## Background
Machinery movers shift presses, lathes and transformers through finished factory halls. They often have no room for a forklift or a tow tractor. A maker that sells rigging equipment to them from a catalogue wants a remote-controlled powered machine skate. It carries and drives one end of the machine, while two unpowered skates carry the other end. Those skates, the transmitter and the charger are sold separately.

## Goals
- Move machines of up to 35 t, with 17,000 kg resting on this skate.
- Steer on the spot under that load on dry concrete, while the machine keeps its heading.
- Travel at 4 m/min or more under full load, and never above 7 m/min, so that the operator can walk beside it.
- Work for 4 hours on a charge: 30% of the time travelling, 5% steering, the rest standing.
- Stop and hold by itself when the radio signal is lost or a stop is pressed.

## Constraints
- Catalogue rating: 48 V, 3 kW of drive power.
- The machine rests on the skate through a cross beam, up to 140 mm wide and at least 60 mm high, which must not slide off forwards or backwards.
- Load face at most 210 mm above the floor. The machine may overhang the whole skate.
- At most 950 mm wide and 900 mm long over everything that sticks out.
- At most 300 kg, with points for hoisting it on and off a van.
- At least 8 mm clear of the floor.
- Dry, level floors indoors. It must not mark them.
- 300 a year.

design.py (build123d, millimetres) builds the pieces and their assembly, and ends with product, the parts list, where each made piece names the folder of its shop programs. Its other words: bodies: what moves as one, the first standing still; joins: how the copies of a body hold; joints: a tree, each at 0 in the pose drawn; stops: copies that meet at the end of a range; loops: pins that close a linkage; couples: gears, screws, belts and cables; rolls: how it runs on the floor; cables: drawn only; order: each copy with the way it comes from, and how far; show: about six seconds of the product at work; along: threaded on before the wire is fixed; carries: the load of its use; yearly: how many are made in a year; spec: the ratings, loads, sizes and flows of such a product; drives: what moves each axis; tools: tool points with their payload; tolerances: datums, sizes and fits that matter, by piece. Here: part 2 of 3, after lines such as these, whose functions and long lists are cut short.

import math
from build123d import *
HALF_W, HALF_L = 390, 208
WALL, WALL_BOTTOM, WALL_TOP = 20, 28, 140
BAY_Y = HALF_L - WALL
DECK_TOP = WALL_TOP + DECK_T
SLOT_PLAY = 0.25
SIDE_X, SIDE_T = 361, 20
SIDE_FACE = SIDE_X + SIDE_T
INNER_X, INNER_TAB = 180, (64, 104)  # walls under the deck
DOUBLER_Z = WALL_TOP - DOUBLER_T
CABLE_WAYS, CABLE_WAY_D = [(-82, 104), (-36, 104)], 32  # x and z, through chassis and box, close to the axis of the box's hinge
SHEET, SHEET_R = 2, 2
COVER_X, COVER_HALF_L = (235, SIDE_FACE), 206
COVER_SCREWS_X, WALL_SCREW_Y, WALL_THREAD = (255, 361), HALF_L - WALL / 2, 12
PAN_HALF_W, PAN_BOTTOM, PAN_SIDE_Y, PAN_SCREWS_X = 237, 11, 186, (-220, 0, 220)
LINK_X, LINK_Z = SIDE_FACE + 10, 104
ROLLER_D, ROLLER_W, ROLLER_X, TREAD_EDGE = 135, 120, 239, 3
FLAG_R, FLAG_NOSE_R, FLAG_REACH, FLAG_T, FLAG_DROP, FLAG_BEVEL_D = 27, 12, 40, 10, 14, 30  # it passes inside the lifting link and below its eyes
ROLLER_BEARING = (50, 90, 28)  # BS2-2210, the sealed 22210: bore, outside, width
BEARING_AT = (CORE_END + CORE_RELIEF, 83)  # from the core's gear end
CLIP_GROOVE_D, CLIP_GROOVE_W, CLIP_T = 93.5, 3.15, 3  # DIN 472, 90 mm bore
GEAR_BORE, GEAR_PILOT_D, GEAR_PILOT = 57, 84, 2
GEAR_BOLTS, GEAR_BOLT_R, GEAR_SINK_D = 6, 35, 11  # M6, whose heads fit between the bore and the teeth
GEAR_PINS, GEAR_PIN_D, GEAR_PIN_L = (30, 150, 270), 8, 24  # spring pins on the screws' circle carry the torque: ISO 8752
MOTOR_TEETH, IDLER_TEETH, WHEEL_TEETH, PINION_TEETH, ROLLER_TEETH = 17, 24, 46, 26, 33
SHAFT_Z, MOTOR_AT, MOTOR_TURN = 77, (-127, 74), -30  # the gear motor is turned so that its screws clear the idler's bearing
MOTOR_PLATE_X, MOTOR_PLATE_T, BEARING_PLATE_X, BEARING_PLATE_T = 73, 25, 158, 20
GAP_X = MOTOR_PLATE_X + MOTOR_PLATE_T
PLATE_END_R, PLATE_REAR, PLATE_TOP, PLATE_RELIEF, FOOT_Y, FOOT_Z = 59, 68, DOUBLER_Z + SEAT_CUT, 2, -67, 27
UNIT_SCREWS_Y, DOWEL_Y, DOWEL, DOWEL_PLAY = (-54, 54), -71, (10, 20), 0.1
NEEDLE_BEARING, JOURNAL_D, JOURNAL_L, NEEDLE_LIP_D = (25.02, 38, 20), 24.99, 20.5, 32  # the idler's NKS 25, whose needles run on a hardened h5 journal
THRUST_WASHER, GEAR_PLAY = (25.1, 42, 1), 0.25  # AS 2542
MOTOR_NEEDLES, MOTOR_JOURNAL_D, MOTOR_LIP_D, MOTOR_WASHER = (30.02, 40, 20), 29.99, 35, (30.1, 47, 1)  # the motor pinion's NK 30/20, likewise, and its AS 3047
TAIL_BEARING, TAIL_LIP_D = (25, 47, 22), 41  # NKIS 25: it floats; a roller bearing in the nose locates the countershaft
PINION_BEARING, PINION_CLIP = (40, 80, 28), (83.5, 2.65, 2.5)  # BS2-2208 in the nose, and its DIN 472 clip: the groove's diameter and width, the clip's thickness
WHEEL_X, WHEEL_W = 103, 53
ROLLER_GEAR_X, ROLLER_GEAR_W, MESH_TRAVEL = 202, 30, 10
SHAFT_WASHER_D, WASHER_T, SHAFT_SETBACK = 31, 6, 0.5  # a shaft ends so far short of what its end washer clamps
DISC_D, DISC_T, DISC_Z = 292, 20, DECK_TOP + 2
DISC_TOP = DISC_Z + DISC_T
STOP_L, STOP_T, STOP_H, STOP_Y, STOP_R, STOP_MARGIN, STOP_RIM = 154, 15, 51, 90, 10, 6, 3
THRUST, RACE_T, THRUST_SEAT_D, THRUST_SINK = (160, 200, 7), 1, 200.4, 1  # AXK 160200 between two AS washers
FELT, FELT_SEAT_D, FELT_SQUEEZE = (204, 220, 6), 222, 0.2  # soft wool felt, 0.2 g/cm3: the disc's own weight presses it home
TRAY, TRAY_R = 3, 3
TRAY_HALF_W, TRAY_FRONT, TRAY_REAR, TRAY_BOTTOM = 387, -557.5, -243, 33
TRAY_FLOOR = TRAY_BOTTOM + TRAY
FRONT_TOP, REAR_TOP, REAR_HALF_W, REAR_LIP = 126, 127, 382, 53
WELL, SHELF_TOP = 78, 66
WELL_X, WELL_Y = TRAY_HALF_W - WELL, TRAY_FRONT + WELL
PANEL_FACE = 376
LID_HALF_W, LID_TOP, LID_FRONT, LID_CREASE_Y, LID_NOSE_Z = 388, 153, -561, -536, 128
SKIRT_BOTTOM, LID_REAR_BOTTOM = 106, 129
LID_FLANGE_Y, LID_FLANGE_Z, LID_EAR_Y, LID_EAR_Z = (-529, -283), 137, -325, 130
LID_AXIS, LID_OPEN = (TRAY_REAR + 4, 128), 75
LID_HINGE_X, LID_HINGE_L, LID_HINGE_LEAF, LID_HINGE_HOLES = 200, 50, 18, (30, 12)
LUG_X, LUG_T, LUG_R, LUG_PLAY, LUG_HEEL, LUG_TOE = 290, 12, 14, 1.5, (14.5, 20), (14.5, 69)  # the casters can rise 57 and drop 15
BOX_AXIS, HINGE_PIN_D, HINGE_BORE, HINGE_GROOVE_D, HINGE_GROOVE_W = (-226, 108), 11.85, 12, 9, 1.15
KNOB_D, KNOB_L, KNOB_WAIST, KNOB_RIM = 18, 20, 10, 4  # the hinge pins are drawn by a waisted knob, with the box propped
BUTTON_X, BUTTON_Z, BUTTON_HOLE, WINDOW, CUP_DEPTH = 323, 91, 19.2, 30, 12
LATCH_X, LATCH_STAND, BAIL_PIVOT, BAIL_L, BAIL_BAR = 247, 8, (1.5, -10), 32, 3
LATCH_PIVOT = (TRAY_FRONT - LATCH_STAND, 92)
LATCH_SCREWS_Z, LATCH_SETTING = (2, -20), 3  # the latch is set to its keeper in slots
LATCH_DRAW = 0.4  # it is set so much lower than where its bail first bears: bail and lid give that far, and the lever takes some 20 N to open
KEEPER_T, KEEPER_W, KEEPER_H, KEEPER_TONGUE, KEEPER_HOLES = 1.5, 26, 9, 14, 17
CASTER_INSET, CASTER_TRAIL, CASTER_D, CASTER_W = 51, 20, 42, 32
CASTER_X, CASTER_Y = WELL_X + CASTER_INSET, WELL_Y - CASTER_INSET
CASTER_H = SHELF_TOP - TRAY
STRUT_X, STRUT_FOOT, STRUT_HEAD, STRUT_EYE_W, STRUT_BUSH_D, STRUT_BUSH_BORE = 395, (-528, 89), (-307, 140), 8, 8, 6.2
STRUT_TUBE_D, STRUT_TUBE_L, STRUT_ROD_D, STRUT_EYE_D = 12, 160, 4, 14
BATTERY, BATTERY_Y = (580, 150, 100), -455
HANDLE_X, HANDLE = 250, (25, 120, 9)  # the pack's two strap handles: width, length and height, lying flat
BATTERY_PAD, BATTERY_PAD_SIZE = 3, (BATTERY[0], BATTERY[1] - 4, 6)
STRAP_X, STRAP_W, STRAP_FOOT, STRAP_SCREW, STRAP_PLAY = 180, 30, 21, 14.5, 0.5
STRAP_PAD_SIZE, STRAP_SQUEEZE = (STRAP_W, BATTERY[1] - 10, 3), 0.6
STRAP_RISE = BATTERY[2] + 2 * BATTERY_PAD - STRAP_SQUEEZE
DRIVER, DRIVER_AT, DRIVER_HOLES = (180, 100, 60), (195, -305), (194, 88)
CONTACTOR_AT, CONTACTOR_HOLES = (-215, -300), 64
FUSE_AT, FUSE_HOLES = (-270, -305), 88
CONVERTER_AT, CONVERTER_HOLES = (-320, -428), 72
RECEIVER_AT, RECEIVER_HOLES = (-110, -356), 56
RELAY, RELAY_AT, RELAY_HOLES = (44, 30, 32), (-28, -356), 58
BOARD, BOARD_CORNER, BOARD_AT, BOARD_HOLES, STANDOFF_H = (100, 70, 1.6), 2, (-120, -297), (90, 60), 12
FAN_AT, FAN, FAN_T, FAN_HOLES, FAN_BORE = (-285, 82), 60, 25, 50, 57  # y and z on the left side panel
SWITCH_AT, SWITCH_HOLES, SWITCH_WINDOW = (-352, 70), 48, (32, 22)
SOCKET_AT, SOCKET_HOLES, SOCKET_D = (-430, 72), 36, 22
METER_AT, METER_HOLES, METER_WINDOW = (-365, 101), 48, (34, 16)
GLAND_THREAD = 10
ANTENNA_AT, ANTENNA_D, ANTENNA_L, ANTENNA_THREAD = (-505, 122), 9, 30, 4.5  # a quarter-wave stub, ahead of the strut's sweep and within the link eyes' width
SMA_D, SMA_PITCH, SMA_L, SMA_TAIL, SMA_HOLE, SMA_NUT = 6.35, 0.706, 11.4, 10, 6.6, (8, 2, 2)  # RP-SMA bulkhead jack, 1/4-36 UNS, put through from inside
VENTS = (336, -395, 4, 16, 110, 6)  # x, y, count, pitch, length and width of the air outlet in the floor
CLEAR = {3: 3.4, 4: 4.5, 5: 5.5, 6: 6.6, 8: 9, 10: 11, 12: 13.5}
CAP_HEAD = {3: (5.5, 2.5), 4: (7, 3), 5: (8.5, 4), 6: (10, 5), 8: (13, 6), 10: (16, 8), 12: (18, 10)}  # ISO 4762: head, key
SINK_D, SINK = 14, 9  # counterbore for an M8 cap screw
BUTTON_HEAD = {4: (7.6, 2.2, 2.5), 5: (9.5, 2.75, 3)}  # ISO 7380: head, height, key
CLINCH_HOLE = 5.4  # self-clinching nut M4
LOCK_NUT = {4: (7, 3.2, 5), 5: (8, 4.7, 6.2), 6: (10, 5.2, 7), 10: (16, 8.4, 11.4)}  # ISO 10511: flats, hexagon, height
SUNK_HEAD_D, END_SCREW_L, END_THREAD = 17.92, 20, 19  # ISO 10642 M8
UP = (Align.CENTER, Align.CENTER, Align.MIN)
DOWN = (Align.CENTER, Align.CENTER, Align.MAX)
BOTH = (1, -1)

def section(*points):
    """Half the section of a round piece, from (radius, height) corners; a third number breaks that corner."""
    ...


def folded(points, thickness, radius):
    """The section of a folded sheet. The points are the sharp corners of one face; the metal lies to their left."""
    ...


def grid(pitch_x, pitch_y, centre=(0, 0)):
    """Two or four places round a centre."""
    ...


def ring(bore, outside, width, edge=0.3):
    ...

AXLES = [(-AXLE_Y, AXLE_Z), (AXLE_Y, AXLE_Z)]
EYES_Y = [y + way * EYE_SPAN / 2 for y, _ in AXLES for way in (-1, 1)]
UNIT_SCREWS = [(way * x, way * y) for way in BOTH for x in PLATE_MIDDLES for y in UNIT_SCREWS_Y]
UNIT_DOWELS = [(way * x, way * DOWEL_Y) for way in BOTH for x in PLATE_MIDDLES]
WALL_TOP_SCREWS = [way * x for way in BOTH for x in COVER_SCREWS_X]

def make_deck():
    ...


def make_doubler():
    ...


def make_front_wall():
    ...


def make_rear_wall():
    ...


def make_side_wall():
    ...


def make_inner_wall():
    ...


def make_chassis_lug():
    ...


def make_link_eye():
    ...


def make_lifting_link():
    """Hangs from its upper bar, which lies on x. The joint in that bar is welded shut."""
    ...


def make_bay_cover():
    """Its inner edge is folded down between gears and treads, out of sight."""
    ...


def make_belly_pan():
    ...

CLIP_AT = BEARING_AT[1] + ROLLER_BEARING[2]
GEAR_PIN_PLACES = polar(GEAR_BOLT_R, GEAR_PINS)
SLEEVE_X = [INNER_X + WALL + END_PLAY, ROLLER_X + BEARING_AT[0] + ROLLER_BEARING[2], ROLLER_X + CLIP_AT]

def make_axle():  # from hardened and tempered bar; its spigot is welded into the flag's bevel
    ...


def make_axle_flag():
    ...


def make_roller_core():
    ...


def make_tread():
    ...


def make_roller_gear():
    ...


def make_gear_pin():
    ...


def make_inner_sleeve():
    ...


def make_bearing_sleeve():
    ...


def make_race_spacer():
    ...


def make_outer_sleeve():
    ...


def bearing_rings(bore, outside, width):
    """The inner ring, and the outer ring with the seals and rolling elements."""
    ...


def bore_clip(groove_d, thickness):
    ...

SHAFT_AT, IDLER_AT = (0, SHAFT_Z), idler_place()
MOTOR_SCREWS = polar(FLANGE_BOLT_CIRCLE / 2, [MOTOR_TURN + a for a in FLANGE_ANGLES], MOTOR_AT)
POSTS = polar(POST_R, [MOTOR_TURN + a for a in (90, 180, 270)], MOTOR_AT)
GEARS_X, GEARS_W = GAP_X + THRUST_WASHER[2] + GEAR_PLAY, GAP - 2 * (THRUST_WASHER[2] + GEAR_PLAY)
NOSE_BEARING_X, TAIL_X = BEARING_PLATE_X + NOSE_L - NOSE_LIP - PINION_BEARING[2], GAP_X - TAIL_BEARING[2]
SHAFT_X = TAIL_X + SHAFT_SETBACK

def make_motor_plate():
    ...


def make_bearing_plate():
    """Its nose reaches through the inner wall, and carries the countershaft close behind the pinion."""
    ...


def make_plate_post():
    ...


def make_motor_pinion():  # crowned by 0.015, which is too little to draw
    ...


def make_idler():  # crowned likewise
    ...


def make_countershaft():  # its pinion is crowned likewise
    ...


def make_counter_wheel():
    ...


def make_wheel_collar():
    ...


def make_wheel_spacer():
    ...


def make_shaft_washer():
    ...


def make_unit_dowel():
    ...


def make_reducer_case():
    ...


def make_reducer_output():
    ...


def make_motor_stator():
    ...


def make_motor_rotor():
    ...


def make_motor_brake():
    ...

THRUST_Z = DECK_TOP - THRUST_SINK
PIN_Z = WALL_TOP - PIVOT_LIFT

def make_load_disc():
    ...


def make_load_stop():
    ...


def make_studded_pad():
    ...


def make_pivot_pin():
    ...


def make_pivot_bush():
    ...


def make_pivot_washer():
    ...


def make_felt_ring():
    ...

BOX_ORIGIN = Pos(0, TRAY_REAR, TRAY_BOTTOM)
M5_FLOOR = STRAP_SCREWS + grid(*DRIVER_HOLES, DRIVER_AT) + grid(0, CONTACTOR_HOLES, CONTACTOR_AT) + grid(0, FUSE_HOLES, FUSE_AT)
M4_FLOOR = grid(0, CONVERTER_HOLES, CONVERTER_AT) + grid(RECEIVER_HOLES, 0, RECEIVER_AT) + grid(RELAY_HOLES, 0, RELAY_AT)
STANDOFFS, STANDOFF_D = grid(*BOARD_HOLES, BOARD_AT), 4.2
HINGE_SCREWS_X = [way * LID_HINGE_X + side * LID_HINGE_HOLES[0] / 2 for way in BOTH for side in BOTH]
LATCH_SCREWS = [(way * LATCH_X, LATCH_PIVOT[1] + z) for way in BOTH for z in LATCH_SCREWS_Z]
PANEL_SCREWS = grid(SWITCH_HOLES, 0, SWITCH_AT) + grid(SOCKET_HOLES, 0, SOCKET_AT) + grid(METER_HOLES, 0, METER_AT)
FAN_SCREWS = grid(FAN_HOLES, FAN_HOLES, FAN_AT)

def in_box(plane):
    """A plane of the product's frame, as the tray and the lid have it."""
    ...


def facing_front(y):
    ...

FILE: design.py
def make_tray():
    profile = [(TRAY_FRONT, FRONT_TOP), (TRAY_FRONT, TRAY_BOTTOM), (TRAY_REAR, TRAY_BOTTOM), (TRAY_REAR, REAR_TOP)]
    vent_x, vent_y, count, pitch, length, width = VENTS
    with BuildPart() as tray:
        extrude(in_box(Plane.YZ) * folded(profile, TRAY, TRAY_R), TRAY_HALF_W, both=True)
        with BuildSketch(facing_front(WELL_Y)):  # the corners that the caster wells fill
            with Locations((WELL_X + WELL, SHELF_TOP - WELL), (-WELL_X - WELL, SHELF_TOP - WELL)):
                RectangleRounded(2 * WELL, 2 * WELL, TRAY + TRAY_R)
        extrude(amount=WELL, mode=Mode.SUBTRACT)
        with BuildSketch(facing_front(TRAY_FRONT)):
            with Locations((BUTTON_X, BUTTON_Z), (-BUTTON_X, BUTTON_Z)):
                Rectangle(WINDOW, WINDOW)
            with Locations(*[(x, z + LATCH_DRAW) for x, z in LATCH_SCREWS]):
                SlotCenterToCenter(LATCH_SETTING, CLEAR[4], rotation=90)
        extrude(amount=-TRAY, mode=Mode.SUBTRACT)
        with BuildSketch(facing_front(TRAY_REAR)):
            with Locations((TRAY_HALF_W, REAR_LIP), (-TRAY_HALF_W, REAR_LIP)):
                Rectangle(2 * (TRAY_HALF_W - REAR_HALF_W), REAR_TOP, align=(Align.CENTER, Align.MIN))
            with Locations(*CABLE_WAYS):
                Circle(CABLE_WAY_D / 2 + SLOT_PLAY)
            with Locations(*[(x, LID_AXIS[1] - LID_HINGE_HOLES[1]) for x in HINGE_SCREWS_X]):
                Circle(CLINCH_HOLE / 2)
        extrude(amount=TRAY, mode=Mode.SUBTRACT)
        with BuildSketch(in_box(Plane.XY.offset(TRAY_BOTTOM))):
            with Locations((vent_x, vent_y)), GridLocations(pitch, 0, count, 1):
                SlotOverall(length, width, rotation=90)
            for places, d in ((M5_FLOOR, 5), (M4_FLOOR, 4), (STANDOFFS, STANDOFF_D)):
                with Locations(*places):
                    Circle(d / 2)
        extrude(amount=TRAY, mode=Mode.SUBTRACT)
    return tray.part


def make_caster_well():
    """The shelf and two walls of a front corner. Its origin is the inner upper corner; it is symmetric, and serves on both sides."""
    bend, depth = TRAY + TRAY_R, SHELF_TOP - TRAY_BOTTOM
    wall = folded([(bend + 1, 0), (0, 0), (0, -depth)], TRAY, TRAY_R)
    with BuildPart() as well:
        with Locations((bend, bend, 0)):
            Box(WELL - bend, WELL - bend, TRAY, align=(Align.MIN, Align.MIN, Align.MAX))
        extrude(Plane.XZ.offset(-bend - 1) * wall, WELL - bend - 1, dir=(0, 1, 0))
        extrude(Plane.YZ.offset(bend + 1) * wall, WELL - bend - 1, dir=(1, 0, 0))
        with Locations((CASTER_INSET, CASTER_INSET)):
            Hole(CLEAR[10] / 2)
    return well.part


def side_panel(equipped):
    front, rear, top = TRAY_FRONT + TRAY, TRAY_REAR - TRAY, LID_TOP - SHEET
    slope = (LID_TOP - LID_NOSE_Z) / (LID_CREASE_Y - LID_FRONT)
    nose_z = LID_NOSE_Z + slope * (front - LID_FRONT) - 2 * SHEET
    corners = [(front, SHELF_TOP), (WELL_Y, SHELF_TOP), (WELL_Y, TRAY_FLOOR), (rear - TRAY_R, TRAY_FLOOR), (rear, TRAY_FLOOR + TRAY_R),
               (rear, top - SHEET_R), (rear - SHEET_R, top), (front + (top - nose_z) / slope, top), (front, nose_z)]
    with BuildPart() as panel:
        with BuildSketch():
            with Locations((-TRAY_REAR, -TRAY_BOTTOM)):
                Polygon(*corners, align=None)
                with Locations(STRUT_FOOT):
                    Circle(CLEAR[6] / 2, mode=Mode.SUBTRACT)
                if equipped:
                    for places, d in (([FAN_AT], FAN_BORE), ([SOCKET_AT], SOCKET_D + 0.5), ([ANTENNA_AT], SMA_HOLE), (FAN_SCREWS + PANEL_SCREWS, CLINCH_HOLE)):
                        with Locations(*places):
                            Circle(d / 2, mode=Mode.SUBTRACT)
                    for place, (width, height) in ((SWITCH_AT, SWITCH_WINDOW), (METER_AT, METER_WINDOW)):
                        with Locations(place):
                            Rectangle(width + 0.6, height + 0.6, mode=Mode.SUBTRACT)
        extrude(amount=TRAY)
    return panel.part


def make_right_panel():
    return side_panel(False)


def make_left_panel():
    return side_panel(True)


def make_button_cup():
    """A folded cup behind a window of the front wall. Its floor's outside is z = 0."""
    half, flat = WINDOW / 2 + SHEET, WINDOW / 2 - SHEET_R
    channel = folded([(-half, CUP_DEPTH + SHEET), (-half, 0), (half, 0), (half, CUP_DEPTH + SHEET)], SHEET, SHEET_R)
    with BuildPart() as cup:
        extrude(Plane.XZ * channel, flat - 0.25, both=True)
        extrude(Plane.YZ * channel, flat - 0.25, both=True)
        Hole(BUTTON_HOLE / 2)
    return cup.part


def make_box_lug():  # its upper corner stops the box's rise; its toe, near the floor, carries the box when the skate is lifted
    (heel, top), (toe, drop), wall = LUG_HEEL, LUG_TOE, TRAY_REAR - BOX_AXIS[0]
    with BuildPart() as lug:
        with BuildSketch():
            Polygon((wall, -drop), (toe, -drop), (heel, top), (wall / 2, top), (wall, top - 4), align=None)
        extrude(amount=LUG_T)
        Hole(HINGE_BORE / 2)
    return lug.part


HINGE_GRIP = 3 * LUG_T + 2 * LUG_PLAY + 0.5


def make_hinge_pin():  # grooved for a DIN 6799 clip
    with BuildPart() as pin:
        revolve(section((0, -KNOB_L), (KNOB_D / 2, -KNOB_L, 0.5), (KNOB_D / 2, 0), (HINGE_PIN_D / 2, 0), (HINGE_PIN_D / 2, HINGE_GRIP + 5, 1), (0, HINGE_GRIP + 5)), Axis.Z)
        for d, start, end in ((HINGE_GROOVE_D, HINGE_GRIP, HINGE_GRIP + HINGE_GROOVE_W), (KNOB_WAIST, KNOB_RIM - KNOB_L, -KNOB_RIM)):
            revolve(section((d / 2, start), (KNOB_D, start), (KNOB_D, end), (d / 2, end)), Axis.Z, mode=Mode.SUBTRACT)
    return pin.part


def make_lid():
    profile = [(TRAY_REAR, LID_REAR_BOTTOM), (TRAY_REAR, LID_TOP), (LID_CREASE_Y, LID_TOP), (LID_FRONT, LID_NOSE_Z), (LID_FRONT, SKIRT_BOTTOM)]
    start, end = LID_FLANGE_Y
    tangent, step = LID_HALF_W - SHEET - SHEET_R, LID_FLANGE_Z - LID_EAR_Z
    channel = folded([(LID_HALF_W, LID_EAR_Z), (LID_HALF_W, LID_TOP), (-LID_HALF_W, LID_TOP), (-LID_HALF_W, LID_EAR_Z)], SHEET, SHEET_R)
    with BuildPart() as lid:
        extrude(in_box(Plane.YZ) * folded(profile, SHEET, SHEET_R), LID_HALF_W, both=True)
        with BuildSketch(in_box(Plane.XY.offset(LID_TOP))):  # room for the side flanges, with a relief at each end
            with Locations((LID_HALF_W, (start + end) / 2), (-LID_HALF_W, (start + end) / 2)):
                Rectangle(2 * (LID_HALF_W - tangent + 1), end - start + 2 * SHEET)
        extrude(amount=-SHEET, mode=Mode.SUBTRACT)
        extrude(facing_front(start) * channel, end - start, dir=(0, 1, 0))
        with BuildSketch(in_box(Plane.YZ)):  # the flanges are deep only at the struts' ears
            Polygon((start, LID_EAR_Z), (LID_EAR_Y, LID_EAR_Z), (LID_EAR_Y - step, LID_FLANGE_Z), (start, LID_FLANGE_Z), align=None)
            with Locations(STRUT_HEAD):
                Circle(CLEAR[6] / 2)
        extrude(amount=LID_HALF_W, both=True, mode=Mode.SUBTRACT)
        with BuildSketch(facing_front(TRAY_REAR)):
            with Locations(*[(x, LID_AXIS[1] + LID_HINGE_HOLES[1]) for x in HINGE_SCREWS_X]):
                Circle(CLINCH_HOLE / 2)
        extrude(amount=SHEET, mode=Mode.SUBTRACT)
    return lid.part


def make_keeper():
    """The hook that a latch's bail lies in. Its origin is the middle of that bar."""
    bar = BAIL_BAR / 2
    with BuildPart() as keeper:
        with BuildSketch(Plane.XZ.offset(-bar)):
            with Locations((0, 3 + KEEPER_H / 2)):
                RectangleRounded(KEEPER_W, KEEPER_H, 4)
                with GridLocations(KEEPER_HOLES, 0, 2, 1):
                    Circle(1.5, mode=Mode.SUBTRACT)
            Rectangle(KEEPER_TONGUE, 4, align=(Align.CENTER, Align.MIN))
        extrude(amount=-KEEPER_T)
        with BuildSketch(Plane.YZ):
            Circle(bar + KEEPER_T)
            Circle(bar, mode=Mode.SUBTRACT)
            split(bisect_by=Plane.XZ)
            with Locations((-bar - KEEPER_T / 2, 0)):
                Rectangle(KEEPER_T, 1, align=(Align.CENTER, Align.MIN))
        extrude(amount=KEEPER_TONGUE / 2, both=True)
    return keeper.part


STRUT_INSIDE = STRUT_X - STRUT_EYE_W / 2 - 0.2


def strut_spacer(collar):
    length = collar + STRUT_EYE_W + 0.4
    with BuildPart() as spacer:
        revolve(section((STRUT_BUSH_BORE / 2, 0), (6, 0, 0.3), (6, collar, 0.3), (STRUT_BUSH_D / 2, collar), (STRUT_BUSH_D / 2, length, 0.3), (STRUT_BUSH_BORE / 2, length)), Axis.Z)
    return spacer.part


def make_foot_spacer():
    return strut_spacer(STRUT_INSIDE - PANEL_FACE)


def make_head_spacer():
    return strut_spacer(STRUT_INSIDE - LID_HALF_W)


def make_battery_strap():
    half = BATTERY[1] / 2
    side = [(half + STRAP_PLAY, STRAP_RISE), (half + STRAP_PLAY, 0), (half + STRAP_FOOT, 0)]
    with BuildPart() as strap:
        extrude(Plane.YZ * folded([(-y, z) for y, z in side[::-1]] + side, TRAY, TRAY_R), STRAP_W / 2, both=True)
        with Locations(*grid(0, BATTERY[1] + 2 * STRAP_SCREW)):
            Hole(CLEAR[6] / 2)
    return strap.part


def rubber_pad(size):
    with BuildPart() as pad:
        with BuildSketch():
            RectangleRounded(*size)
        extrude(amount=BATTERY_PAD)
    return pad.part


def make_battery_pad():
    return rubber_pad(BATTERY_PAD_SIZE)


def make_strap_pad():
    return rubber_pad(STRAP_PAD_SIZE)


def make_control_board():
    with BuildPart() as board:
        with BuildSketch():
            RectangleRounded(*BOARD[:2], BOARD_CORNER)
            with Locations(*grid(*BOARD_HOLES)):
                Circle(1.6, mode=Mode.SUBTRACT)
        extrude(amount=BOARD[2])
    return board.part


# ================================================================ bought fittings
def make_latch_base():
    """The latch is drawn about its lever's pivot; the box's wall is at y = LATCH_STAND."""
    with BuildPart() as base:
        with BuildSketch(Plane.YZ):
            Polygon((LATCH_STAND, 7), (-4, 4), (-4, -14), (3, -28), (LATCH_STAND, -28), align=None)
            Circle(1.55, mode=Mode.SUBTRACT)
        extrude(amount=14.7, both=True)
        with Locations((0, 5.5, 0)):
            Box(26.4, 20, 80, align=(Align.CENTER, Align.MAX, Align.CENTER), mode=Mode.SUBTRACT)
        with Locations(*[Location((0, LATCH_STAND, z), (90, 0, 0)) for z in LATCH_SCREWS_Z]):
            Cylinder(4, 5, align=UP)
            Cylinder(4 / 2, 5, align=UP, mode=Mode.SUBTRACT)
    return base.part


def make_latch_lever():
    with BuildPart() as lever:
        with BuildSketch(Plane.YZ):
            Circle(4)
            Polygon((4, 0), (-4, 0), (-5.5, -17), (-5.5, -32), (5.5, -26), (5.5, -22), (4, -18), align=None)
            with Locations(BAIL_PIVOT):
                Circle(1.55, mode=Mode.SUBTRACT)
        extrude(amount=13, both=True)
        Box(23, 40, 80, mode=Mode.SUBTRACT)
        with BuildSketch(Plane.XZ.offset(4)) as tab:
            with Locations((0, -17)):
                Rectangle(26, 23, align=(Align.CENTER, Align.MAX))
            fillet(tab.vertices().group_by(Axis.Y)[0], 4)
        extrude(amount=1.5)
        with Locations(*[Location((way * 13, 0, 0), (0, way * 90, 0)) for way in BOTH]):
            Cylinder(1.5, 1.8, align=UP)
            with Locations((0, 0, 1.8)):
                Cone(3, 2, 1.2, align=UP)
    return lever.part


def make_latch_bail():
    """Drawn about its own pivot in the lever."""
    with BuildPart() as bail:
        with BuildSketch(Plane.YZ):
            Circle(2.5)
            Polygon((2.5, 0), (2.5, 19), (-6.8, 19), (-6.8, 1), (-2.5, 0), align=None)
        extrude(amount=11.2, both=True)
        with Locations((0, -5.3, 0)):
            Box(16, 10, 60, align=(Align.CENTER, Align.MIN, Align.CENTER), mode=Mode.SUBTRACT)
        with Locations(*[Location((way * 11, 0, 0), (0, way * 90, 0)) for way in BOTH]):
            Cylinder(1.5, 2, align=UP)
        with BuildLine(Plane.XZ) as wire:
            FilletPolyline((-9.5, 18), (-9.5, BAIL_L), (9.5, BAIL_L), (9.5, 18), radius=2)
        with BuildSketch(Plane.XY.offset(18)):
            with Locations((-9.5, 0)):
                Circle(BAIL_BAR / 2)
        sweep(path=wire.wire())
    return bail.part


CASTER_AXLE = (-CASTER_TRAIL, CASTER_D / 2 - CASTER_H)


def make_caster_stem():
    with BuildPart() as stem:
        revolve(section((0, 16), (5, 16, 0.7), (5, 0), (15, 0), (15, -5, 1.5), (5, -5), (5, -16.6), (8, -16.6), (8, -18.5, 1), (0, -18.5)), Axis.Z)
    return stem.part


def make_caster_fork():
    y, z = CASTER_AXLE
    with BuildPart() as fork:
        with BuildSketch(Plane.YZ):
            with BuildLine():
                Polyline((15, -14), (y - 6, -14), (y - 6, z))
                ThreePointArc((y - 6, z), (y - 2.5, z - 5.5), (y + 3, z - 5.2))
                ThreePointArc((y + 3, z - 5.2), (7, -33), (15, -14))
            make_face()
            with Locations(CASTER_AXLE):
                Circle(3, mode=Mode.SUBTRACT)
        extrude(amount=CASTER_W / 2 + 3, both=True)
        with Locations((0, 0, -16.5)):
            Box(CASTER_W + 1, 80, 60, align=DOWN, mode=Mode.SUBTRACT)
        revolve(section((0, -14), (13, -14), (13, -5.1, 2), (0, -5.1)), Axis.Z)
        Hole(5.05)
    return fork.part


def make_caster_axle():
    half = CASTER_W / 2 + 3
    with BuildPart() as axle:
        revolve(section((0, -half - 3), (5, -half - 3, 1.8), (5, -half), (3, -half), (3, half), (5, half), (5, half + 3, 1.8), (0, half + 3)), Axis.Z)
        with Locations((0, 0, half + 3), (0, 0, -half - 3)):
            Box(5, 1, 3, mode=Mode.SUBTRACT)
            Box(1, 5, 3, mode=Mode.SUBTRACT)
    return axle.part


def make_caster_wheel():
    r, half = CASTER_D / 2, CASTER_W / 2
    with BuildPart() as wheel:
        with BuildSketch(Plane.XZ) as tyre:
            with BuildLine():
                Polyline((r - 2.5, half), (3.05, half), (3.05, -half), (r - 2.5, -half))
                ThreePointArc((r - 2.5, -half), (r, 0), (r - 2.5, half))
            make_face()
            fillet(tyre.vertices().group_by(Axis.X)[-1], 4)
            with Locations((9, half), (9, -half)):
                Rectangle(6, 3, mode=Mode.SUBTRACT)
        revolve(axis=Axis.Z)
    return wheel.part


def lid_point(point, angle):
    """Where a point of the lid lies when that is opened."""
    return Vector(*LID_AXIS) + (Vector(*point) - Vector(*LID_AXIS)).rotate(Axis.Z, -angle)


STRUT_WAY = Vector(*STRUT_HEAD) - Vector(*STRUT_FOOT)
STRUT_L = STRUT_WAY.length
STRUT_OPEN = lid_point(STRUT_HEAD, LID_OPEN) - Vector(*STRUT_FOOT)
STRUT_STROKE = STRUT_OPEN.length - STRUT_L
PISTON_AT = STRUT_TUBE_L - 10 - STRUT_STROKE


def make_strut_tube():
    r, guide = STRUT_TUBE_D / 2, STRUT_ROD_D / 2 + 0.05
    with BuildPart() as tube:
        revolve(section((0, 5), (3.9, 5), (3.9, 9), (5, 12), (5, 22), (r + 1, 22, 1), (r + 1, 28, 1), (r, 28), (r, STRUT_TUBE_L - 8), (r + 1, STRUT_TUBE_L - 8), (r + 1, STRUT_TUBE_L, 1.5),
                        (guide, STRUT_TUBE_L), (guide, STRUT_TUBE_L - 10), (r - 1, STRUT_TUBE_L - 10), (r - 1, PISTON_AT - 12), (0, PISTON_AT - 12)), Axis.Z)
        Cylinder(STRUT_EYE_D / 2, STRUT_EYE_W, rotation=(0, 90, 0))
        Cylinder(STRUT_BUSH_D / 2 + 0.1, STRUT_EYE_W, rotation=(0, 90, 0), mode=Mode.SUBTRACT)
    return tube.part


def make_strut_rod():
    r, piston = STRUT_ROD_D / 2, STRUT_TUBE_D / 2 - 1.05
    with BuildPart() as rod:
        revolve(section((0, PISTON_AT - 8), (piston, PISTON_AT - 8), (piston, PISTON_AT), (r, PISTON_AT), (r, STRUT_L - 26), (5, STRUT_L - 26, 1), (5, STRUT_L - 12), (3.9, STRUT_L - 9), (3.9, STRUT_L - 5), (0, STRUT_L - 5)), Axis.Z)
        with Locations((0, 0, STRUT_L)):
            Cylinder(STRUT_EYE_D / 2, STRUT_EYE_W, rotation=(0, 90, 0))
            Cylinder(STRUT_BUSH_D / 2 + 0.1, STRUT_EYE_W, rotation=(0, 90, 0), mode=Mode.SUBTRACT)
    return rod.part


def hinge_leaf(way):
    """One leaf of a butt hinge, about its pin: the lid's (1) has the middle knuckle, the tray's (-1) the outer two and the pin."""
    stand, third = LID_AXIS[0] - TRAY_REAR, LID_HINGE_L / 3
    with BuildPart() as leaf:
        with BuildSketch(Plane.XZ.offset(stand)):
            with Locations((0, way * (LID_HINGE_LEAF + 4) / 2)):
                Rectangle(LID_HINGE_L, LID_HINGE_LEAF - 4)
            with Locations(*grid(LID_HINGE_HOLES[0], 0, (0, way * LID_HINGE_HOLES[1]))):
                Circle(CLEAR[4] / 2, mode=Mode.SUBTRACT)
        extrude(amount=-2)
        for x in [0] if way > 0 else [-third, third]:
            with BuildSketch(Plane.YZ.offset(x)):
                Circle(3.5)
                with Locations((1 - stand, way * 3)):
                    Rectangle(2, 4)
            extrude(amount=third / 2 - 0.05, both=True)
        Cylinder(1.55 if way > 0 else 1.5, LID_HINGE_L - 1, rotation=(0, 90, 0), mode=Mode.SUBTRACT if way > 0 else Mode.ADD)
    return leaf.part


def make_grommet():
    r = CABLE_WAY_D / 2
    with BuildPart() as grommet:
        revolve(section((r - 3, -2, 1), (r + 2, -2, 1), (r + 2, 0), (r, 0), (r, WALL), (r + 1, WALL), (r, WALL + 2), (r - 3, WALL + 2, 1)), Axis.Z)
    return grommet.part


def make_cable_gland():
    """Grips a motor's two cables; it opens in halves, so that their plugs can pass."""
    r = CABLE_WAY_D / 2
    with BuildPart() as gland:
        revolve(section((r - 3, -GLAND_THREAD), (r, -GLAND_THREAD, 0.5), (r, 0), (r + 4, 0), (r + 4, 5), (r + 2, 5), (r + 2, 22, 3), (r - 3, 22)), Axis.Z)
    return gland.part


# ================================================================ bought electrics
def make_button_body():
    with BuildPart() as body:
        revolve(section((0, -28), (7.5, -28), (7.5, -14), (9.5, -14), (9.5, 0), (12.5, 0), (12.5, 5, 1), (9.1, 5), (9.1, 1), (0, 1)), Axis.Z)
    return body.part


def make_button_cap():
    with BuildPart() as cap:
        with Locations((0, 0, 1)):
            Cylinder(9, 6, align=UP)
        fillet(cap.edges().group_by(Axis.Z)[-1], 1.2)
    return cap.part


def eared_case(size, pitch, screw, along_x=False):
    """A potted or moulded case on a foot with two ears."""
    with BuildPart() as case:
        with BuildSketch():
            SlotCenterToCenter(pitch, 14, rotation=0 if along_x else 90)
            with Locations(*(grid(pitch, 0) if along_x else grid(0, pitch))):
                Circle(CLEAR[screw] / 2, mode=Mode.SUBTRACT)
        extrude(amount=3)
        with BuildSketch():
            RectangleRounded(*size[:2], min(size[:2]) / 5)
        extrude(amount=size[2])
    return case.part


def make_fuse():
    with BuildPart() as fuse:
        add(eared_case((30, 74, 24), FUSE_HOLES, 5))
        with Locations((0, 0, 24)):
            Box(18, 30, 10, align=UP)
            with Locations(*grid(0, 56)):
                Cylinder(4, 12, align=UP)
    return fuse.part


def make_contactor():
    with BuildPart() as contactor:
        add(eared_case((46, 46, 62), CONTACTOR_HOLES, 5))
        with Locations(*[(x, y, 62) for x, y in grid(0, 24)]):
            Cylinder(4, 12, align=UP)
    return contactor.part


DRIVER_PLUGS = {"right signal": (-23, 17), "right power": (1, 17), "left power": (-23, 43), "left signal": (-4, 43)}  # y and z on its left end
DRIVER_PLUG_L, DRIVER_STUDS = 24, {"plus": (-70, 20), "minus": (-70, -24)}

def make_motor_driver():
    length, width, height = DRIVER
    with BuildPart() as driver:
        with BuildSketch():
            RectangleRounded(DRIVER_HOLES[0] + 12, width, 4)
            with Locations(*grid(*DRIVER_HOLES)):
                Circle(CLEAR[5] / 2, mode=Mode.SUBTRACT)
        extrude(amount=3)
        Box(length, width, height, align=UP)
        with Locations((25, 0, height)), GridLocations(0, 9, 1, 11):
            Box(length - 50, 3, 14, align=UP)
        with Locations(*[(x, y, height) for x, y in DRIVER_STUDS.values()]):
            Cylinder(4, 12, align=UP)
        with Locations(*[(-length / 2, y, z) for y, z in DRIVER_PLUGS.values()]):  # keyed sockets with the motors' plugs in them
            Box(DRIVER_PLUG_L, 18, 16, align=(Align.MAX, Align.CENTER, Align.CENTER))
            with Locations((0, 0, 8)):
                Box(DRIVER_PLUG_L - 8, 5, 2, align=(Align.MAX, Align.CENTER, Align.MIN))
    return driver.part


BATTERY_STUDS = {"plus": -270, "minus": -235}


def make_battery():
    width, length, height = HANDLE
    loop = [(length / 2, 0), (length / 2 - 15, 0), (length / 2 - 30, height - SHEET)]
    with BuildPart() as battery:
        Box(*BATTERY, align=UP)
        fillet(battery.edges().filter_by(Axis.X), 4)
        with Locations(*[(way * STRAP_X + side * (STRAP_W / 2 + 3.2), 0, BATTERY[2]) for way in BOTH for side in BOTH]):  # ribs that flank the straps
            Box(6, BATTERY[1] - 30, BATTERY_PAD + SHEET, align=UP)
        with Locations(*[Location((x, BATTERY[1] / 2, 78), (-90, 0, 0)) for x in BATTERY_STUDS.values()]):
            Cylinder(7, 6, align=UP)
        for way in BOTH:
            extrude(Pos(way * HANDLE_X, 0, BATTERY[2]) * (Plane.YZ * folded([(-y, z) for y, z in loop] + loop[::-1], SHEET, 10)), width / 2, both=True)
    return battery.part


def make_fan():
    with BuildPart() as fan:
        with BuildSketch():
            RectangleRounded(FAN, FAN, 4)
            Circle(FAN_BORE / 2, mode=Mode.SUBTRACT)
            with Locations(*grid(FAN_HOLES, FAN_HOLES)):
                Circle(CLEAR[4] / 2, mode=Mode.SUBTRACT)
        extrude(amount=FAN_T)
        with BuildSketch(Plane.XY.offset(FAN_T)):  # finger guard
            for r in (24, 18):
                Circle(r)
                Circle(r - 1.5, mode=Mode.SUBTRACT)
            Rectangle(FAN - 1, 2)
            Rectangle(2, FAN - 1)
        extrude(amount=-1.5)
        with Locations((0, 0, FAN_T)):
            Cylinder(13, FAN_T - 3, align=DOWN)
        with PolarLocations(19, 7), Locations(Location((0, 0, 12), (40, 0, 0))):
            Box(14, 18, 1)
    return fan.part


def panel_unit(pitch, height, behind):
    """A flange with two screw holes on the outside of the panel, and a body that passes through it."""
    with BuildPart() as unit:
        with BuildSketch():
            RectangleRounded(pitch + 10, height, 3)
            with Locations(*grid(pitch, 0)):
                Circle(CLEAR[4] / 2, mode=Mode.SUBTRACT)
        extrude(amount=3)
        with BuildSketch():
            Rectangle(*behind[:2]) if len(behind) == 3 else Circle(behind[0] / 2)
        extrude(amount=-behind[-1])
    return unit.part


def make_main_switch():
    with BuildPart() as switch:
        add(panel_unit(SWITCH_HOLES, 26, (*SWITCH_WINDOW, 8)))
        Box(36, 26, 20, align=UP)
        with Locations(*grid(20, 0)):
            Cylinder(3, 18, align=DOWN)
    return switch.part


def make_switch_toggle():
    with BuildPart() as toggle:
        with Locations((0, 2, 20)):
            Box(9, 12, 8, align=UP)
        fillet(toggle.edges().group_by(Axis.Z)[-1], 2)
    return toggle.part


def make_charge_socket():
    with BuildPart() as socket:
        add(panel_unit(SOCKET_HOLES, 30, (SOCKET_D, 26)))
        with BuildSketch():  # dust flap
            RectangleRounded(24, 28, 5)
        extrude(amount=9)
    return socket.part


def make_bulkhead_jack():
    """Its hexagon lies against the panel's inside, at z = 0."""
    with BuildPart() as jack:
        revolve(section((0, -SMA_TAIL), (2.2, -SMA_TAIL), (2.2, 0), (SMA_D / 2, 0), (SMA_D / 2, SMA_L, 0.4), (0, SMA_L)), Axis.Z)
        with BuildSketch():
            RegularPolygon(9.5 / 2, 6, major_radius=False)
        extrude(amount=-2)
    return jack.part


def make_antenna():
    """It is screwed down on the jack's end, at z = 0."""
    r, tip = ANTENNA_D / 2, ANTENNA_L - ANTENNA_THREAD
    with BuildPart() as antenna:
        revolve(section((0, 0), (SMA_D / 2, 0), (SMA_D / 2, -ANTENNA_THREAD), (r, -ANTENNA_THREAD, 0.3), (r, 6), (r - 0.75, tip), (0, tip)), Axis.Z)
        fillet(antenna.edges().filter_by(GeomType.CIRCLE).sort_by(Axis.Z)[-1], 2.5)
    return antenna.part


# ================================================================ standard parts
def cap_screw(size, length):
    head, key = CAP_HEAD[size]
    with BuildPart() as screw:
        revolve(section((0, -length), (size / 2, -length, 0.1 * size), (size / 2, 0), (head / 2, 0), (head / 2, size, 0.1 * size), (0, size)), Axis.Z)
        with BuildSketch(Plane.XY.offset(size)):
            RegularPolygon(key / 2, 6, major_radius=False)
        extrude(amount=-0.55 * size, mode=Mode.SUBTRACT)
    return screw.part


def button_screw(size, length):
    head, height, key = BUTTON_HEAD[size]
    with BuildPart() as screw:
        with BuildSketch(Plane.XZ):
            with BuildLine():
                Polyline((0.2 * head, height), (0, height), (0, -length), (0.4 * size, -length), (size / 2, 0.1 * size - length), (size / 2, 0), (head / 2, 0), (head / 2, 0.15 * height))
                RadiusArc((head / 2, 0.15 * height), (0.2 * head, height), -0.6 * head)
            make_face()
        revolve(axis=Axis.Z)
        with BuildSketch(Plane.XY.offset(height)):
            RegularPolygon(key / 2, 6, major_radius=False)
        extrude(amount=-0.6 * height, mode=Mode.SUBTRACT)
    return screw.part


def make_end_screw():
    with BuildPart() as screw:
        revolve(section((0, -END_SCREW_L), (4, -END_SCREW_L, 0.8), (4, 4 - SUNK_HEAD_D / 2), (SUNK_HEAD_D / 2, 0), (0, 0)), Axis.Z)
        with BuildSketch():
            RegularPolygon(2.5, 6, major_radius=False)
        extrude(amount=-3.5, mode=Mode.SUBTRACT)
    return screw.part


def nut(size, flats, hexagon, height):
    with BuildPart() as piece:
        with BuildSketch():
            RegularPolygon(flats / 2, 6, major_radius=False)
        extrude(amount=hexagon)
        Cylinder(0.45 * flats, height, align=UP)
        Hole(size / 2)
    return piece.part


def make_pin_clip():
    with BuildPart() as clip:
        with BuildSketch():
            Circle(18.5 / 2)
            Circle(HINGE_GROOVE_D / 2, mode=Mode.SUBTRACT)
            Rectangle(12, 7.6, align=(Align.MIN, Align.CENTER), mode=Mode.SUBTRACT)
        extrude(amount=1.1)
    return clip.part


def make_clinch_nut():
    with BuildPart() as piece:
        revolve(section((2, -0.9), (CLINCH_HOLE / 2, -0.9), (CLINCH_HOLE / 2, 0), (3.95, 0), (3.95, 2), (2, 2)), Axis.Z)
    return piece.part


def clinch_stud(size, length):
    with BuildPart() as piece:
        revolve(section((0, 0), (size / 2, 0), (size / 2, length, 0.12 * size), (0, length)), Axis.Z)
    return piece.part


def make_standoff():
    with BuildPart() as standoff:
        Cylinder(STANDOFF_D / 2, STANDOFF_H, align=UP)
        Hole(3 / 2)
    return standoff.part


# ================================================================ places
SIDES = [Rot(0, 0, 0), Rot(0, 0, 180)]  # the left drive is the right one, turned half round
FLIP = Rot(180, 0, 0)


def across(x, y, z, turn=0):
    """A place whose z points along +x."""
    return Pos(x, y, z) * Plane.YZ.location * Rot(0, 0, turn)


def outward(way, x, y, z):
    """A place on the right (1) or left (-1), whose z points away from the middle."""
    return Pos(way * x, y, z) * Plane((0, 0, 0), x_dir=(0, way, 0), z_dir=(way, 0, 0)).location


def forward(x, y, z):
    """A place whose z points along -y."""
    return Pos(x, y, z) * Plane.XZ.location


def meshing(at, count, mate_at, mate_count, mate_turn=0):
    """The angle at which a gear meshes with its mate."""
    line = math.degrees(math.atan2(at[1] - mate_at[1], at[0] - mate_at[0]))
    return line + 180 - (0.5 - (line - mate_turn) * mate_count / 360) * 360 / count


IDLER_TURN = meshing(IDLER_AT, IDLER_TEETH, SHAFT_AT, WHEEL_TEETH)
OUTPUT_TURN = meshing(MOTOR_AT, MOTOR_TEETH, IDLER_AT, IDLER_TEETH, IDLER_TURN)


def on_rollers(x):
    return [side * across(x, *at, meshing(at, ROLLER_TEETH, SHAFT_AT, PINION_TEETH)) for side in SIDES for at in AXLES]


def on_axles(x):
    return [side * across(x, y, z, 180 + FLAG_DROP if y > 0 else -FLAG_DROP) for side in SIDES for y, z in AXLES]


def on_units(x, places, turn=0):
    return [side * across(x, *at, turn) for side in SIDES for at in places]


def on_countershafts(x):
    return on_units(x, [SHAFT_AT])


def on_left_panel(place, out=0):
    return outward(-1, PANEL_FACE + out, *place)


def on_floor(place, height=0):
    return Pos(*place, TRAY_FLOOR + height)


MOTORS = on_units(MOTOR_PLATE_X, [MOTOR_AT], MOTOR_TURN)  # both have their glands toward the middle
LATCHES = [Pos(way * LATCH_X, *LATCH_PIVOT) for way in BOTH]
CASTERS = [Pos(way * CASTER_X, CASTER_Y, CASTER_H) for way in BOTH]
STRUTS = [Plane((way * STRUT_X, *STRUT_FOOT), x_dir=(1, 0, 0), z_dir=(0, STRUT_WAY.X, STRUT_WAY.Y)).location for way in BOTH]
BUTTON_Y = TRAY_FRONT + TRAY + CUP_DEPTH
BUTTONS = [forward(way * BUTTON_X, BUTTON_Y, BUTTON_Z) for way in BOTH]
STRUT_OUTSIDE = STRUT_INSIDE + STRUT_EYE_W + 0.4
LUG_PITCH = LUG_T + LUG_PLAY
BOARD_Z = TRAY_BOTTOM + STANDOFF_H

if __name__ == "__main__":
    side_wall, inner_wall, chassis_lug = make_side_wall(), make_inner_wall(), make_chassis_lug()
    link_eye, lifting_link, bay_cover = make_link_eye(), make_lifting_link(), make_bay_cover()
    axle, axle_flag, roller_core, tread, roller_gear = make_axle(), make_axle_flag(), make_roller_core(), make_tread(), make_roller_gear()
    circlip, nose_circlip = bore_clip(CLIP_GROOVE_D, CLIP_T), bore_clip(PINION_CLIP[0], PINION_CLIP[2])
    inner_sleeve, bearing_sleeve, race_spacer, outer_sleeve = make_inner_sleeve(), make_bearing_sleeve(), make_race_spacer(), make_outer_sleeve()
    roller_rings, pinion_rings, tail_rings, needle_bearing, thrust_washer = bearing_rings(*ROLLER_BEARING), bearing_rings(*PINION_BEARING), bearing_rings(*TAIL_BEARING), ring(*NEEDLE_BEARING), ring(*THRUST_WASHER, 0.1)
    motor_needles, motor_washer = ring(*MOTOR_NEEDLES), ring(*MOTOR_WASHER, 0.1)
    motor_plate, bearing_plate, plate_post, unit_dowel = make_motor_plate(), make_bearing_plate(), make_plate_post(), make_unit_dowel()
    countershaft, counter_wheel, idler, motor_pinion, gear_pin = make_countershaft(), make_counter_wheel(), make_idler(), make_motor_pinion(), make_gear_pin()
    wheel_collar, wheel_spacer, shaft_washer, race_washer = make_wheel_collar(), make_wheel_spacer(), make_shaft_washer(), ring(*THRUST[:2], RACE_T, 0.2)
    reducer_case, reducer_output, motor_stator, motor_rotor, motor_brake = make_reducer_case(), make_reducer_output(), make_motor_stator(), make_motor_rotor(), make_motor_brake()
    load_stop, caster_well, button_cup, box_lug, keeper = make_load_stop(), make_caster_well(), make_button_cup(), make_box_lug(), make_keeper()
    hinge_pin, pin_clip, foot_spacer, head_spacer, battery_strap, strap_pad = make_hinge_pin(), make_pin_clip(), make_foot_spacer(), make_head_spacer(), make_battery_strap(), make_strap_pad()
    latch_base, latch_lever, latch_bail, strut_tube, strut_rod = make_latch_base(), make_latch_lever(), make_latch_bail(), make_strut_tube(), make_strut_rod()
    caster_stem, caster_fork, caster_axle, caster_wheel = make_caster_stem(), make_caster_fork(), make_caster_axle(), make_caster_wheel()
    tray_leaf, lid_leaf, wall_grommet, cable_gland, gland_nut = hinge_leaf(-1), hinge_leaf(1), make_grommet(), make_cable_gland(), nut(CABLE_WAY_D, 39, 5, 5)
    button_body, button_cap, button_nut, standoff = make_button_body(), make_button_cap(), nut(19, 22, 3, 3), make_standoff()
    m3x6, m4x30, m5x10, m6x22, m6x35 = cap_screw(3, 6), cap_screw(4, 30), cap_screw(5, 10), cap_screw(6, 22), cap_screw(6, 35)
    m6x45, m8x30, m8x90, m10x25, m12x110, end_screw = cap_screw(6, 45), cap_screw(8, 30), cap_screw(8, 90), cap_screw(10, 25), cap_screw(12, 110), make_end_screw()
    clinch_nut, m4_stud, m5_stud, m4_nut, m5_nut = make_clinch_nut(), clinch_stud(4, 12), clinch_stud(5, 15), nut(4, *LOCK_NUT[4]), nut(5, *LOCK_NUT[5])
    m4x8, m5x8, m6_nut, m10_nut = button_screw(4, 8), button_screw(5, 8), nut(6, *LOCK_NUT[6]), nut(10, *LOCK_NUT[10])

    assembly = Compound(children=[
        Pos(0, 0, WALL_TOP) * make_deck(),  # Deck-1
        forward(0, -BAY_Y, 0) * make_front_wall(),  # Front wall-1
        SIDES[1] * forward(0, -BAY_Y, 0) * make_rear_wall(),  # Rear wall-1
        *[side * across(SIDE_X, 0, 0) * side_wall for side in SIDES],  # Side wall
        *[side * across(INNER_X, 0, 0) * inner_wall for side in SIDES],  # Inner wall
        Pos(0, 0, DOUBLER_Z) * make_doubler(),  # Doubler-1
        *[across(way * LUG_X + k * LUG_PITCH - LUG_T / 2, *BOX_AXIS) * chassis_lug for way in BOTH for k in BOTH],  # Chassis lug
        *[side * forward(LINK_X, y, LINK_Z) * link_eye for side in SIDES for y in EYES_Y],  # Link eye
        *[side * across(LINK_X, y, LINK_Z) * lifting_link for side in SIDES for y, _ in AXLES],  # Lifting link
        *[side * Pos(sum(COVER_X) / 2, 0, WALL_TOP) * bay_cover for side in SIDES],  # Bay cover
        *[Pos(x, -WALL_SCREW_Y, WALL_TOP + SHEET) * m5x8 for x in WALL_TOP_SCREWS],  # Front cover screw
        *[Pos(x, WALL_SCREW_Y, WALL_TOP + SHEET) * m5x10 for x in WALL_TOP_SCREWS],  # Rear cover screw
        Pos(0, 0, PAN_BOTTOM) * make_belly_pan(),  # Belly pan-1
        *[Pos(x, way * WALL_SCREW_Y, WALL_BOTTOM - SHEET) * FLIP * m5x10 for x in PAN_SCREWS_X for way in BOTH],  # Pan screw
        *[forward(x, -HALF_L, z) * FLIP * wall_grommet for x, z in CABLE_WAYS],  # Wall grommet

        *[place * axle for place in on_axles(INNER_X)],  # Axle
        *[place * axle_flag for place in on_axles(SIDE_FACE)],  # Axle flag
        *[place * Pos(FLAG_REACH, 0, FLAG_T) * m10x25 for place in on_axles(SIDE_FACE)],  # Flag screw
        *[place * roller_core for place in on_rollers(ROLLER_X)],  # Roller core
        *[place * tread for place in on_rollers(ROLLER_X)],  # Tread
        *[place * roller_gear for place in on_rollers(ROLLER_GEAR_X)],  # Roller gear
        *[place * Rot(0, 0, 360 * k / GEAR_BOLTS) * Pos(GEAR_BOLT_R, 0, SINK) * FLIP * m6x45 for place in on_rollers(ROLLER_GEAR_X) for k in range(GEAR_BOLTS)],  # Gear screw, thread lock
        *[place * Pos(*at, GEAR_PILOT - GEAR_PIN_L / 2) * gear_pin for place in on_rollers(ROLLER_X) for at in GEAR_PIN_PLACES],  # Gear pin
        *[place * roller_rings[0] for at in BEARING_AT for place in on_axles(ROLLER_X + at)],  # Roller bearing inner ring
        *[place * roller_rings[1] for at in BEARING_AT for place in on_axles(ROLLER_X + at)],  # Roller bearing outer ring
        *[place * circlip for place in on_rollers(ROLLER_X + CLIP_AT)],  # Circlip
        *[place * inner_sleeve for place in on_axles(SLEEVE_X[0])],  # Inner sleeve
        *[place * bearing_sleeve for place in on_axles(SLEEVE_X[1])],  # Bearing sleeve
        *[place * race_spacer for place in on_axles(SLEEVE_X[1])],  # Race spacer
        *[place * outer_sleeve for place in on_axles(SLEEVE_X[2])],  # Outer sleeve

        *[side * across(MOTOR_PLATE_X, 0, 0) * motor_plate for side in SIDES],  # Motor plate
        *[side * across(BEARING_PLATE_X, 0, 0) * bearing_plate for side in SIDES],  # Bearing plate
        *[place * plate_post for place in on_units(GAP_X, POSTS)],  # Plate post
        *[place * m8x90 for place in on_units(BEARING_PLATE_X + BEARING_PLATE_T - SINK, POSTS)],  # Post screw, thread lock
        *[Pos(*at, PLATE_TOP - DOWEL[1] / 2) * unit_dowel for at in UNIT_DOWELS],  # Unit dowel
        *[Pos(*at, FOOT_Z) * FLIP * m12x110 for at in UNIT_SCREWS],  # Unit screw, thread lock
        *[place * countershaft for place in on_countershafts(SHAFT_X)],  # Countershaft
        *[place * counter_wheel for place in on_countershafts(WHEEL_X)],  # Counter wheel
        *[place * wheel_collar for place in on_countershafts(WHEEL_X + WHEEL_W)],  # Wheel collar
        *[place * wheel_spacer for place in on_countershafts(GAP_X)],  # Wheel spacer
        *[place * pinion_rings[0] for place in on_countershafts(NOSE_BEARING_X)],  # Pinion bearing inner ring
        *[place * pinion_rings[1] for place in on_countershafts(NOSE_BEARING_X)],  # Pinion bearing outer ring
        *[place * nose_circlip for place in on_countershafts(NOSE_BEARING_X - PINION_CLIP[2])],  # Nose circlip
        *[place * tail_rings[0] for place in on_countershafts(TAIL_X)],  # Tail bearing inner ring
        *[place * tail_rings[1] for place in on_countershafts(TAIL_X)],  # Tail bearing outer ring
        *[place * FLIP * shaft_washer for place in on_countershafts(TAIL_X)],  # Shaft washer
        *[place * FLIP * end_screw for place in on_countershafts(TAIL_X - WASHER_T)],  # Shaft screw, thread lock
        *[place * idler for place in on_units(GEARS_X, [IDLER_AT], IDLER_TURN)],  # Idler
        *[place * motor_pinion for place in on_units(GEARS_X, [MOTOR_AT], OUTPUT_TURN)],  # Motor pinion
        *[place * needle_bearing for x in (GAP_X - NEEDLE_BEARING[2], BEARING_PLATE_X) for place in on_units(x, [IDLER_AT])],  # Needle bearing
        *[place * motor_needles for x in (GAP_X - MOTOR_NEEDLES[2], BEARING_PLATE_X) for place in on_units(x, [MOTOR_AT])],  # Motor pinion bearing
        *[place * thrust_washer for x in (GAP_X, BEARING_PLATE_X - THRUST_WASHER[2]) for place in on_units(x, [IDLER_AT])],  # Thrust washer
        *[place * motor_washer for x in (GAP_X, BEARING_PLATE_X - MOTOR_WASHER[2]) for place in on_units(x, [MOTOR_AT])],  # Motor pinion washer
        *[place * reducer_case for place in MOTORS],  # Reducer case
        *[place * reducer_output for place in on_units(MOTOR_PLATE_X, [MOTOR_AT], OUTPUT_TURN)],  # Reducer output
        *[place * motor_stator for place in MOTORS],  # Motor stator
        *[place * motor_rotor for place in MOTORS],  # Motor rotor
        *[place * motor_brake for place in MOTORS],  # Motor brake
        *[place * m8x30 for place in on_units(GAP_X - SINK, MOTOR_SCREWS)],  # Motor screw, thread lock

        Pos(0, 0, WALL_TOP) * make_pivot_bush(),  # Pivot bush-1
        *[Pos(0, 0, THRUST_Z + z) * race_washer for z in (0, THRUST[2] - RACE_T)],  # Thrust bearing race
        Pos(0, 0, THRUST_Z + RACE_T) * ring(*THRUST[:2], THRUST[2] - 2 * RACE_T, 0.2),  # Thrust bearing cage-1
        Pos(0, 0, DISC_Z) * make_load_disc(),  # Load disc-1
        *[forward(0, way * STOP_Y + STOP_T / 2, DISC_TOP) * load_stop for way in BOTH],  # Load stop
        Pos(0, 0, DISC_TOP) * make_studded_pad(),  # Studded pad-1
        Pos(0, 0, DECK_TOP - FELT_SQUEEZE) * make_felt_ring(),  # Felt ring-1
        Pos(0, 0, PIN_Z) * make_pivot_pin(),  # Pivot pin-1
        Pos(0, 0, PIN_Z) * FLIP * make_pivot_washer(),  # Pivot washer-1
        Pos(0, 0, PIN_Z - WASHER_T) * FLIP * end_screw,  # Pivot screw, thread lock-1

        BOX_ORIGIN * make_tray(),  # Tray-1
        *[Pos(way * WELL_X, WELL_Y, SHELF_TOP) * Rot(0, 0, turn) * caster_well for way, turn in zip(BOTH, (-90, 180))],  # Caster well
        across(PANEL_FACE - TRAY, TRAY_REAR, TRAY_BOTTOM) * make_right_panel(),  # Right panel-1
        across(-PANEL_FACE, TRAY_REAR, TRAY_BOTTOM) * make_left_panel(),  # Left panel-1
        *[place * Pos(0, 0, -SHEET) * button_cup for place in BUTTONS],  # Button cup
        *[across(way * LUG_X - LUG_T / 2, *BOX_AXIS) * box_lug for way in BOTH],  # Box lug
        *[outward(way, LUG_X + LUG_PITCH + LUG_T / 2, *BOX_AXIS) * FLIP * hinge_pin for way in BOTH],  # Hinge pin
        *[outward(way, LUG_X + LUG_PITCH + LUG_T / 2 - HINGE_GRIP, *BOX_AXIS) * FLIP * Rot(0, 0, 90) * pin_clip for way in BOTH],  # Pin clip
        *[forward(x, TRAY_REAR, z) * FLIP * cable_gland for x, z in CABLE_WAYS],  # Cable gland
        *[forward(x, TRAY_REAR - TRAY, z) * gland_nut for x, z in CABLE_WAYS],  # Gland nut
        *[place * caster_stem for place in CASTERS],  # Caster stem
        *[place * caster_fork for place in CASTERS],  # Caster fork
        *[place * across(0, *CASTER_AXLE) * caster_axle for place in CASTERS],  # Caster axle
        *[place * across(0, *CASTER_AXLE) * caster_wheel for place in CASTERS],  # Caster wheel
        *[place * Pos(0, 0, TRAY) * m10_nut for place in CASTERS],  # Caster nut
        *[place * latch_base for place in LATCHES],  # Latch base
        *[place * latch_lever for place in LATCHES],  # Latch lever
        *[place * Pos(0, *BAIL_PIVOT) * latch_bail for place in LATCHES],  # Latch bail
        *[forward(x, TRAY_FRONT + TRAY, z) * FLIP * m4x8 for x, z in LATCH_SCREWS],  # Latch screw, thread lock

        BOX_ORIGIN * make_lid(),  # Lid-1
        *[place * Pos(0, BAIL_PIVOT[0], BAIL_PIVOT[1] + BAIL_L) * keeper for place in LATCHES],  # Keeper
        *[Pos(way * LID_HINGE_X, *LID_AXIS) * tray_leaf for way in BOTH],  # Hinge tray leaf
        *[Pos(way * LID_HINGE_X, *LID_AXIS) * lid_leaf for way in BOTH],  # Hinge lid leaf
        *[forward(x, TRAY_REAR + 2, LID_AXIS[1] + way * LID_HINGE_HOLES[1]) * FLIP * m4x8 for way in BOTH for x in HINGE_SCREWS_X],  # Hinge screw
        *[forward(x, TRAY_REAR - wall, LID_AXIS[1] + way * LID_HINGE_HOLES[1]) * clinch_nut for way, wall in zip(BOTH, (SHEET, TRAY)) for x in HINGE_SCREWS_X],  # Hinge nut
        *[place * strut_tube for place in STRUTS],  # Gas strut tube
        *[place * strut_rod for place in STRUTS],  # Gas strut rod
        *[outward(way, PANEL_FACE, *STRUT_FOOT) * foot_spacer for way in BOTH],  # Foot spacer
        *[outward(way, LID_HALF_W, *STRUT_HEAD) * head_spacer for way in BOTH],  # Head spacer
        *[outward(way, STRUT_OUTSIDE, *STRUT_FOOT) * m6x35 for way in BOTH],  # Strut foot screw
        *[outward(way, STRUT_OUTSIDE, *STRUT_HEAD) * m6x22 for way in BOTH],  # Strut head screw
        *[outward(way, x, *at) * FLIP * m6_nut for x, at in ((PANEL_FACE - TRAY, STRUT_FOOT), (LID_HALF_W - SHEET, STRUT_HEAD)) for way in BOTH],  # Strut nut

        on_floor((0, BATTERY_Y)) * make_battery_pad(),  # Battery pad-1
        on_floor((0, BATTERY_Y), BATTERY_PAD) * make_battery(),  # Battery-1
        *[on_floor((way * STRAP_X, BATTERY_Y)) * battery_strap for way in BOTH],  # Battery strap
        *[on_floor((way * STRAP_X, BATTERY_Y), STRAP_RISE - BATTERY_PAD) * strap_pad for way in BOTH],  # Strap pad
        on_floor(DRIVER_AT) * make_motor_driver(),  # Motor driver-1
        on_floor(CONTACTOR_AT) * make_contactor(),  # Contactor-1
        on_floor(FUSE_AT) * make_fuse(),  # Fuse-1
        on_floor(CONVERTER_AT) * eared_case((52, 58, 22), CONVERTER_HOLES, 4),  # Converter-1
        on_floor(RECEIVER_AT) * eared_case((42, 26, 16), RECEIVER_HOLES, 4, along_x=True),  # Receiver-1
        on_floor(RELAY_AT) * eared_case(RELAY, RELAY_HOLES, 4, along_x=True),  # Stop relay-1
        *[Pos(*at, TRAY_BOTTOM) * m5_stud for at in M5_FLOOR],  # Floor stud
        *[on_floor(at, 3) * m5_nut for at in M5_FLOOR],  # Floor nut
        *[Pos(*at, TRAY_BOTTOM) * m4_stud for at in M4_FLOOR],  # Module stud
        *[on_floor(at, 3) * m4_nut for at in M4_FLOOR],  # Module nut
        *[Pos(*at, TRAY_BOTTOM) * standoff for at in STANDOFFS],  # Standoff
        Pos(*BOARD_AT, BOARD_Z) * make_control_board(),  # Control board-1
        *[Pos(*at, BOARD_Z + BOARD[2]) * m3x6 for at in STANDOFFS],  # Board screw
        BUTTONS[0] * button_body,  # Stop button-1
        BUTTONS[0] * button_cap,  # Stop button cap-1
        BUTTONS[1] * button_body,  # Start button-1
        BUTTONS[1] * button_cap,  # Start button cap-1
        *[place * Pos(0, 0, -SHEET) * FLIP * button_nut for place in BUTTONS],  # Button nut
        on_left_panel(FAN_AT) * make_fan(),  # Fan-1
        *[on_left_panel(at, FAN_T) * m4x30 for at in FAN_SCREWS],  # Fan screw
        on_left_panel(SWITCH_AT) * make_main_switch(),  # Main switch-1
        on_left_panel(SWITCH_AT) * make_switch_toggle(),  # Main switch toggle-1
        on_left_panel(SOCKET_AT) * make_charge_socket(),  # Charge socket-1
